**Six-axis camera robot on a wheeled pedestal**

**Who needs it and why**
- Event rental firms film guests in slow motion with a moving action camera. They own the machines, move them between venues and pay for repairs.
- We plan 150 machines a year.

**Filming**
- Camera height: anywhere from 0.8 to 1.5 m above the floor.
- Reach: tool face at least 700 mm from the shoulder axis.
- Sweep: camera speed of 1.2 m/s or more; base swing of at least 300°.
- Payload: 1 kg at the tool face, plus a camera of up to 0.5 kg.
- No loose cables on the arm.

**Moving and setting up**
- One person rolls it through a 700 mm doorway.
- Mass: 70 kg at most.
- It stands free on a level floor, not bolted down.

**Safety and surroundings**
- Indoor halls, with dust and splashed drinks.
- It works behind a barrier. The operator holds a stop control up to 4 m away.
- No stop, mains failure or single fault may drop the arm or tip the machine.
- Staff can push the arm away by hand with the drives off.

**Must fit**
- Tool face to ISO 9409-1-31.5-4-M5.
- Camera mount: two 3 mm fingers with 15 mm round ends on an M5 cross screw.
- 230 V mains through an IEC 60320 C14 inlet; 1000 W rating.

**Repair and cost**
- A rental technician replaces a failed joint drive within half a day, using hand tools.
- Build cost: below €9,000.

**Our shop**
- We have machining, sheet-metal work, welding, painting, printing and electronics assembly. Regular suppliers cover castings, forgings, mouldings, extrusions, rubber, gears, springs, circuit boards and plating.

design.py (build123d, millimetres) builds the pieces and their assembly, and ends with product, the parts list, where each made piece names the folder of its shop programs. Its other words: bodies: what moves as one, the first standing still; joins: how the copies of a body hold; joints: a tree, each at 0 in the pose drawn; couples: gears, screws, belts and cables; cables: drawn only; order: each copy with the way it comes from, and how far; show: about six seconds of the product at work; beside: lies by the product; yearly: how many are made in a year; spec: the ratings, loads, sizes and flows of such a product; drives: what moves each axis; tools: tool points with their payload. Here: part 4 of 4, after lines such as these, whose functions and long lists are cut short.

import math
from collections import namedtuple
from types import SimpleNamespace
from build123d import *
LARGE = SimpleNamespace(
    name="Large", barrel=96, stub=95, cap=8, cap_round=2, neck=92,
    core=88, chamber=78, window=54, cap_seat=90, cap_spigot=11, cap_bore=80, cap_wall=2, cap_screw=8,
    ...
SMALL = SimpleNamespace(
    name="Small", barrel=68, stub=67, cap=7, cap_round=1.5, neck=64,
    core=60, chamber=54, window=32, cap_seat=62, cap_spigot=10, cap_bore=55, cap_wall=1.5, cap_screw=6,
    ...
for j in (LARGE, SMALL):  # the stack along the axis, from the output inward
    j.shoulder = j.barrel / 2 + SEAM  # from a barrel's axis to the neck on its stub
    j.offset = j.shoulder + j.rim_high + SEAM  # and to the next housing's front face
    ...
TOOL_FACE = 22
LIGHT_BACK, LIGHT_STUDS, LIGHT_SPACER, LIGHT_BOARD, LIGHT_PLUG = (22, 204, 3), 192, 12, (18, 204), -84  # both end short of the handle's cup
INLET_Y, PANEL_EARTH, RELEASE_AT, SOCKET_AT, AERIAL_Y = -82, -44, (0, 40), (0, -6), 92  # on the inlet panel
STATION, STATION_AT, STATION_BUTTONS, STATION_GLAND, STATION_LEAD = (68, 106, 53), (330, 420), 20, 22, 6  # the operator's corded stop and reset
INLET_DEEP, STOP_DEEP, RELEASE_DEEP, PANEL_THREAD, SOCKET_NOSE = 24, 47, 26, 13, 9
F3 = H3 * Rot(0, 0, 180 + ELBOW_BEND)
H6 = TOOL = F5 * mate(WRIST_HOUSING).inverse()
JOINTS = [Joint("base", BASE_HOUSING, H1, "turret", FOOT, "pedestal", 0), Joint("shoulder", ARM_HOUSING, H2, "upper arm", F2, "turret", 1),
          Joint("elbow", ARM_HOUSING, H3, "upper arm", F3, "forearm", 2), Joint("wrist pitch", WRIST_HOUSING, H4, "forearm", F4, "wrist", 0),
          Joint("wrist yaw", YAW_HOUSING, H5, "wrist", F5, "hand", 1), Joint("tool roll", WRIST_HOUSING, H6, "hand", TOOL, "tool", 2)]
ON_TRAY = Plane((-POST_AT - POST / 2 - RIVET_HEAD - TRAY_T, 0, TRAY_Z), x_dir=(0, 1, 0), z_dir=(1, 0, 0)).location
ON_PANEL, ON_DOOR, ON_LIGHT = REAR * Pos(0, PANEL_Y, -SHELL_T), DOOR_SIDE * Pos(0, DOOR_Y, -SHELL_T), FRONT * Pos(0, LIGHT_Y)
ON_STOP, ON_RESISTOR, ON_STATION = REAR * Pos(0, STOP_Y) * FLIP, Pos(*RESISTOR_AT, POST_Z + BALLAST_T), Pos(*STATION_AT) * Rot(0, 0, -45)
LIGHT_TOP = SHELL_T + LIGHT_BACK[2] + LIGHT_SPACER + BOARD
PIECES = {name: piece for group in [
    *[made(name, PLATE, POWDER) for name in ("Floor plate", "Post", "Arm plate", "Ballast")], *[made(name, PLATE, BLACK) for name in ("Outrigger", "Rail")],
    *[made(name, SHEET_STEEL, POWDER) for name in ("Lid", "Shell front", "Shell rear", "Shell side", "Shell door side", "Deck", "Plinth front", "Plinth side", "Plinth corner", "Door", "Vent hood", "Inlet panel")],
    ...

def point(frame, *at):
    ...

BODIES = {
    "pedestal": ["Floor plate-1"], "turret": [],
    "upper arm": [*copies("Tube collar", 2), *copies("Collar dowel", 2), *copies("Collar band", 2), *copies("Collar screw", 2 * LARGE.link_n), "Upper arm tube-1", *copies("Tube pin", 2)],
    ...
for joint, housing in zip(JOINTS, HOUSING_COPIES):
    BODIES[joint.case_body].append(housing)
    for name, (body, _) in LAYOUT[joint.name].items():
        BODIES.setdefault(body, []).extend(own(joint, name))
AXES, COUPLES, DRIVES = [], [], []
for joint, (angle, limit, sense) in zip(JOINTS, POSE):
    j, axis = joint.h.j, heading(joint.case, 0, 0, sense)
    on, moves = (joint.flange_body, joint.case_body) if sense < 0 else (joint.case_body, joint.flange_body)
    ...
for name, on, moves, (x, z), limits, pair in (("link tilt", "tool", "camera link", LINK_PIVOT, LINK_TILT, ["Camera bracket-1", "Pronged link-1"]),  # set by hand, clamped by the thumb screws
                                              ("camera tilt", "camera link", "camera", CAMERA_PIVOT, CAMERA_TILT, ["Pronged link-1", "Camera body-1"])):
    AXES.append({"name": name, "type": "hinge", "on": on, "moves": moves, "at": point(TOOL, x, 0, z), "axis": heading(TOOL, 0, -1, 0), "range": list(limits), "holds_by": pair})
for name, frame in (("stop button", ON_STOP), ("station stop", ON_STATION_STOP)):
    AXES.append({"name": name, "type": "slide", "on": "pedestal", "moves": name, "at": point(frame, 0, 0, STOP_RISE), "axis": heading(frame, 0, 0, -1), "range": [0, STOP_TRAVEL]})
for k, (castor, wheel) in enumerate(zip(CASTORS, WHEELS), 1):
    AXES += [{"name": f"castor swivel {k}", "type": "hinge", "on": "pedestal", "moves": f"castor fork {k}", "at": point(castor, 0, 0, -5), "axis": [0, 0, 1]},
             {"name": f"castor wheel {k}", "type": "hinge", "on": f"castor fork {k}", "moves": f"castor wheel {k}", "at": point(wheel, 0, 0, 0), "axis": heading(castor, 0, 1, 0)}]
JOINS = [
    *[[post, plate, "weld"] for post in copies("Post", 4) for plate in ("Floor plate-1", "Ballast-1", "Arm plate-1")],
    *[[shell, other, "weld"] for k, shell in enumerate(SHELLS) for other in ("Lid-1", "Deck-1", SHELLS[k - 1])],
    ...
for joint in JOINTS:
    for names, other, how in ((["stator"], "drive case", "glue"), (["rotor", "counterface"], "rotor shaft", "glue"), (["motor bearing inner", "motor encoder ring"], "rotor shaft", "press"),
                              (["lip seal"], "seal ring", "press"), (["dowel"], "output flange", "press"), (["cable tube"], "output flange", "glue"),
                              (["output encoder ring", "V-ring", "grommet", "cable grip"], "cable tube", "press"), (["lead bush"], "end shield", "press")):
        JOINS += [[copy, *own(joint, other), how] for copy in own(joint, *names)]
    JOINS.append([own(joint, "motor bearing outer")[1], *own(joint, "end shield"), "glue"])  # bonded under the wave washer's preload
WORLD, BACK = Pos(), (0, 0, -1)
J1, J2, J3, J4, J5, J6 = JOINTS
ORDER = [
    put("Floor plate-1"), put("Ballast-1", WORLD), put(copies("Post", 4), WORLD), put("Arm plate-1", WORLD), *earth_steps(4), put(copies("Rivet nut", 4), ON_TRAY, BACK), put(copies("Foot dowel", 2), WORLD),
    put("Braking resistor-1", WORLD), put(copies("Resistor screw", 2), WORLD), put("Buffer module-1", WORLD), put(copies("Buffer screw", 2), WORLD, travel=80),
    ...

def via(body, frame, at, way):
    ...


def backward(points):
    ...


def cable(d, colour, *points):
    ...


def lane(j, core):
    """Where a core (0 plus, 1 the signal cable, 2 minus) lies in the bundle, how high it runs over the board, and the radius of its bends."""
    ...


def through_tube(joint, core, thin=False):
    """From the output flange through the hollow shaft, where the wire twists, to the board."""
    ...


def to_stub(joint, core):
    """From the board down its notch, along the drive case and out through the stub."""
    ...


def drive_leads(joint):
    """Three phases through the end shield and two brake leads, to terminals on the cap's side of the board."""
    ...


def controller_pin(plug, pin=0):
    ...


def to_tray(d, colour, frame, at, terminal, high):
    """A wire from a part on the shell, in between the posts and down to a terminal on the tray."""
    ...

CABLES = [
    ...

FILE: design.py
    cable(STATION_LEAD, "black", via("pedestal", ON_PANEL, (*SOCKET_AT, -19 - SOCKET_NOSE), BACK), via("pedestal", WORLD, (45, 225, 270), (0.35, 0.35, -1)),
          via("pedestal", WORLD, (130, 310, 40), (0.6, 0.5, -1)), via("pedestal", ON_STATION, (-25, -150, STATION_LEAD / 2 + 0.5), (1, 0.5, 0)),
          via("pedestal", ON_STATION, (0, -STATION[1] / 2 - STATION_GLAND, STATION[2] / 4), (0, 1, 0))),
    to_tray(1.2, "grey", ON_PANEL, (0, AERIAL_Y, PANEL_THREAD), controller_pin("aerial"), 100),
    *[to_tray(1.4, colour, ON_LIGHT, (2 * k, LIGHT_PLUG, LIGHT_TOP), controller_pin("light", 2 * k), 112) for k, colour in ((-1, "red"), (0, "green"), (1, "black"))],
]
for core, colour in enumerate(("red", "yellow", "black")):
    y, pin = lane(LARGE, core)[0], controller_pin("signal") if core == 1 else controller_pin("arm", 2.5 * (core - 1))
    level = point(ON_TRAY, *pin)[2]
    CABLES += [
        cable(LARGE.wire, colour, via("pedestal", ON_TRAY, pin, (0, 0, 1)), via("pedestal", WORLD, (-22, -y, level), (1, 0, 0)), via("pedestal", WORLD, (0, -y, level + 22), (0, 0, 1)), *through_tube(J1, core)),
        cable(LARGE.wire, colour, *to_stub(J1, core), *through_tube(J2, core)),
        cable(LARGE.wire, colour, *to_stub(J2, core), *backward(to_stub(J3, core))),
        cable(SMALL.wire, colour, *backward(through_tube(J3, core, thin=True)), via("forearm", F3, (LARGE.offset, y, LARGE.offset), (1, 0, 0)), *backward(to_stub(J4, core))),
        *[cable(SMALL.wire, colour, *backward(through_tube(a, core)), *backward(to_stub(b, core))) for a, b in ((J4, J5), (J5, J6))],
    ]
CABLES += [lead for joint in JOINTS for lead in drive_leads(joint)]

product = {
    "name": "Camera robot arm on a pedestal",
    "yearly": 150,
    "pieces": PIECES,
    "bodies": BODIES,
    "joins": JOINS,
    "joints": AXES,
    "couples": COUPLES,
    "drives": DRIVES,
    "tools": [{"on": "Tool flange-1", "at": point(TOOL, 0, 0, TOOL_FACE), "payload_kg": 1}],  # at the flange; the thumb screw mount takes cameras to 0.5 kg
    "beside": ["Stop station-1", "Stop station head-1"],
    # 230 V, 5 A: inlet with switch and fuse to the power supply (brown, blue).
    # Earth (green): inlet to the stud of its panel, on to the tray, and from there to supply, shell, door and frame; the ring terminals are left out
    # 48 V motor bus, 21 A at most, 17 A with every axis at rated torque and full speed, 4 A on average: power supply, poles 1-2 of both contactors in series,
    #   the controller's 24 A terminals, then board to board through every joint (red, black). On overload the supply limits its current and stays on.
    #   The controller charges the bus through 47 ohm, and bridges that by a relay once the bus is up.
    #   To the elbow 2.5 mm2 with M3 ring lugs, in and out on the same 50 A posts; beyond it 0.5 mm2 behind a 5 A fuse on the elbow's board, sleeved in the
    #   elbow's grip, in 6 A push-in terminals. Lugs, ferrules and signal plugs pass the hollow shafts one by one; they are left out
    # Chopper: from 52 V the controller burns up to 575 W in the resistor (white); all six axes together return 460 W at most. The resistor's thermal switch
    #   lies in the first stop channel (yellow), so that a hot resistor has the arm ramped down and then opens the contactors.
    # Buffer: it lies across the power supply's output (red, black). When the mains fail, its contact opens the second stop channel (yellow), and it holds bus,
    #   logic, contactors and brake rail at 45 V through the ramp: 0.6 s take about 100 J of its 300. The contact closes again only once it is full.
    # 48 V logic, 1.2 A: power supply to the controller, whose 2 A fuse feeds the brake rail and the converters for 24 V, 0.3 A (safety relay, contactor coils)
    #   and 5 V, 2 A (radio, light board, bus relay).
    # 48 V brake rail, 0.7 A: controller, poles 3-4 of both contactors in series (violet), back to the controller, and up the arm as the third core of the signal
    #   cable (yellow, with the CAN pair). Each coil (red, black) hangs on this rail and on its board's switch. No motor can feed the rail: when either
    #   contactor opens, all six brakes close.
    # Release button: while it is held, its two contacts in series feed the brake rail alone. The boards wake from that rail, short their motors as dampers and
    #   open the brakes, so that the arm can be pushed by hand without drive power. The controller won't start if the rail is live before the bus.
    #   Contacts switch this rail without a precharge, so each board takes its logic supply from it through a damping resistor.
    # Motors: each has the three-phase bridge of its own drive board (yellow, blue, white). J1 to J3 draw 6.5 A rated and 8 A peak, which give 59 and 72 N m
    #   through a gear of 70% efficiency; J4 to J6 draw 1.4 A and 2 A, for 7 and 10 N m. "rated" is the gear's own, lower rating.
    #   Stop buttons, mains loss and a hot resistor all end in that ramp, so the brakes close on a standing arm. Apart from the speed check, only a failed drive, logic supply or brake rail
    #   closes them in motion: two castors then lift 7 mm at most, a rock of 1 degree against the 23 that would overturn it.
    # Encoders: under each drive board an iC-MU reads the output's nonius ring, absolute over a turn, and an MA730 the rim of the motor's ring, which has the
    #   motor's own poles and so gives the commutation angle at power-up. Neither ring puts more than 2 mT on the other's chip.
    # Stop: two channels (yellow) through the pedestal's button and the corded station to the safety relay. Its instant contact has the controller ramp the arm
    #   down; 0.6 s later its delayed contacts drop both contactors (orange, black). The only reset is on the station, through an NC contact of each (pink).
    #   The arm senses no contact: it works behind a barrier, the operator holds the station outside it, and without the station it doesn't run.
    # Speed check: a second processor on the controller board reads both encoders of each joint over the signal cable. If the arm is too fast for its reach, or the
    #   readings disagree or stop, it cuts the 24 V feed of safety relay and contactors at once, which closes the brakes in motion.
    # Radio: the controller's module has its aerial outside the steel shell (grey). Fan: inside the power supply. Camera: its own battery, started by radio.
    "cables": CABLES,
    "order": ORDER,
    "show": [
        {"move": {"base": -100, "shoulder": -20, "elbow": 35, "wrist pitch": 40, "wrist yaw": 0, "tool roll": 50}, "light": True, "seconds": 1.4},
        {"move": {"base": 75, "shoulder": -45, "elbow": 30, "wrist pitch": 55, "wrist yaw": -20, "tool roll": -50}, "seconds": 2},
        {"move": {"base": 20, "shoulder": -75, "elbow": 25, "wrist pitch": 95, "wrist yaw": 25, "tool roll": -15}, "seconds": 1.3},
        {"move": {"base": 0, "shoulder": 0, "elbow": 0, "wrist pitch": 0, "wrist yaw": 0, "tool roll": 0}, "seconds": 1.6},
    ],
    "spec": {"grams": 63000, "volts": 230, "watts": 1000,
             "mates": [["Tool flange-1", "PCD 31.5"], ["Foot-1", "PCD 110"]]},
}
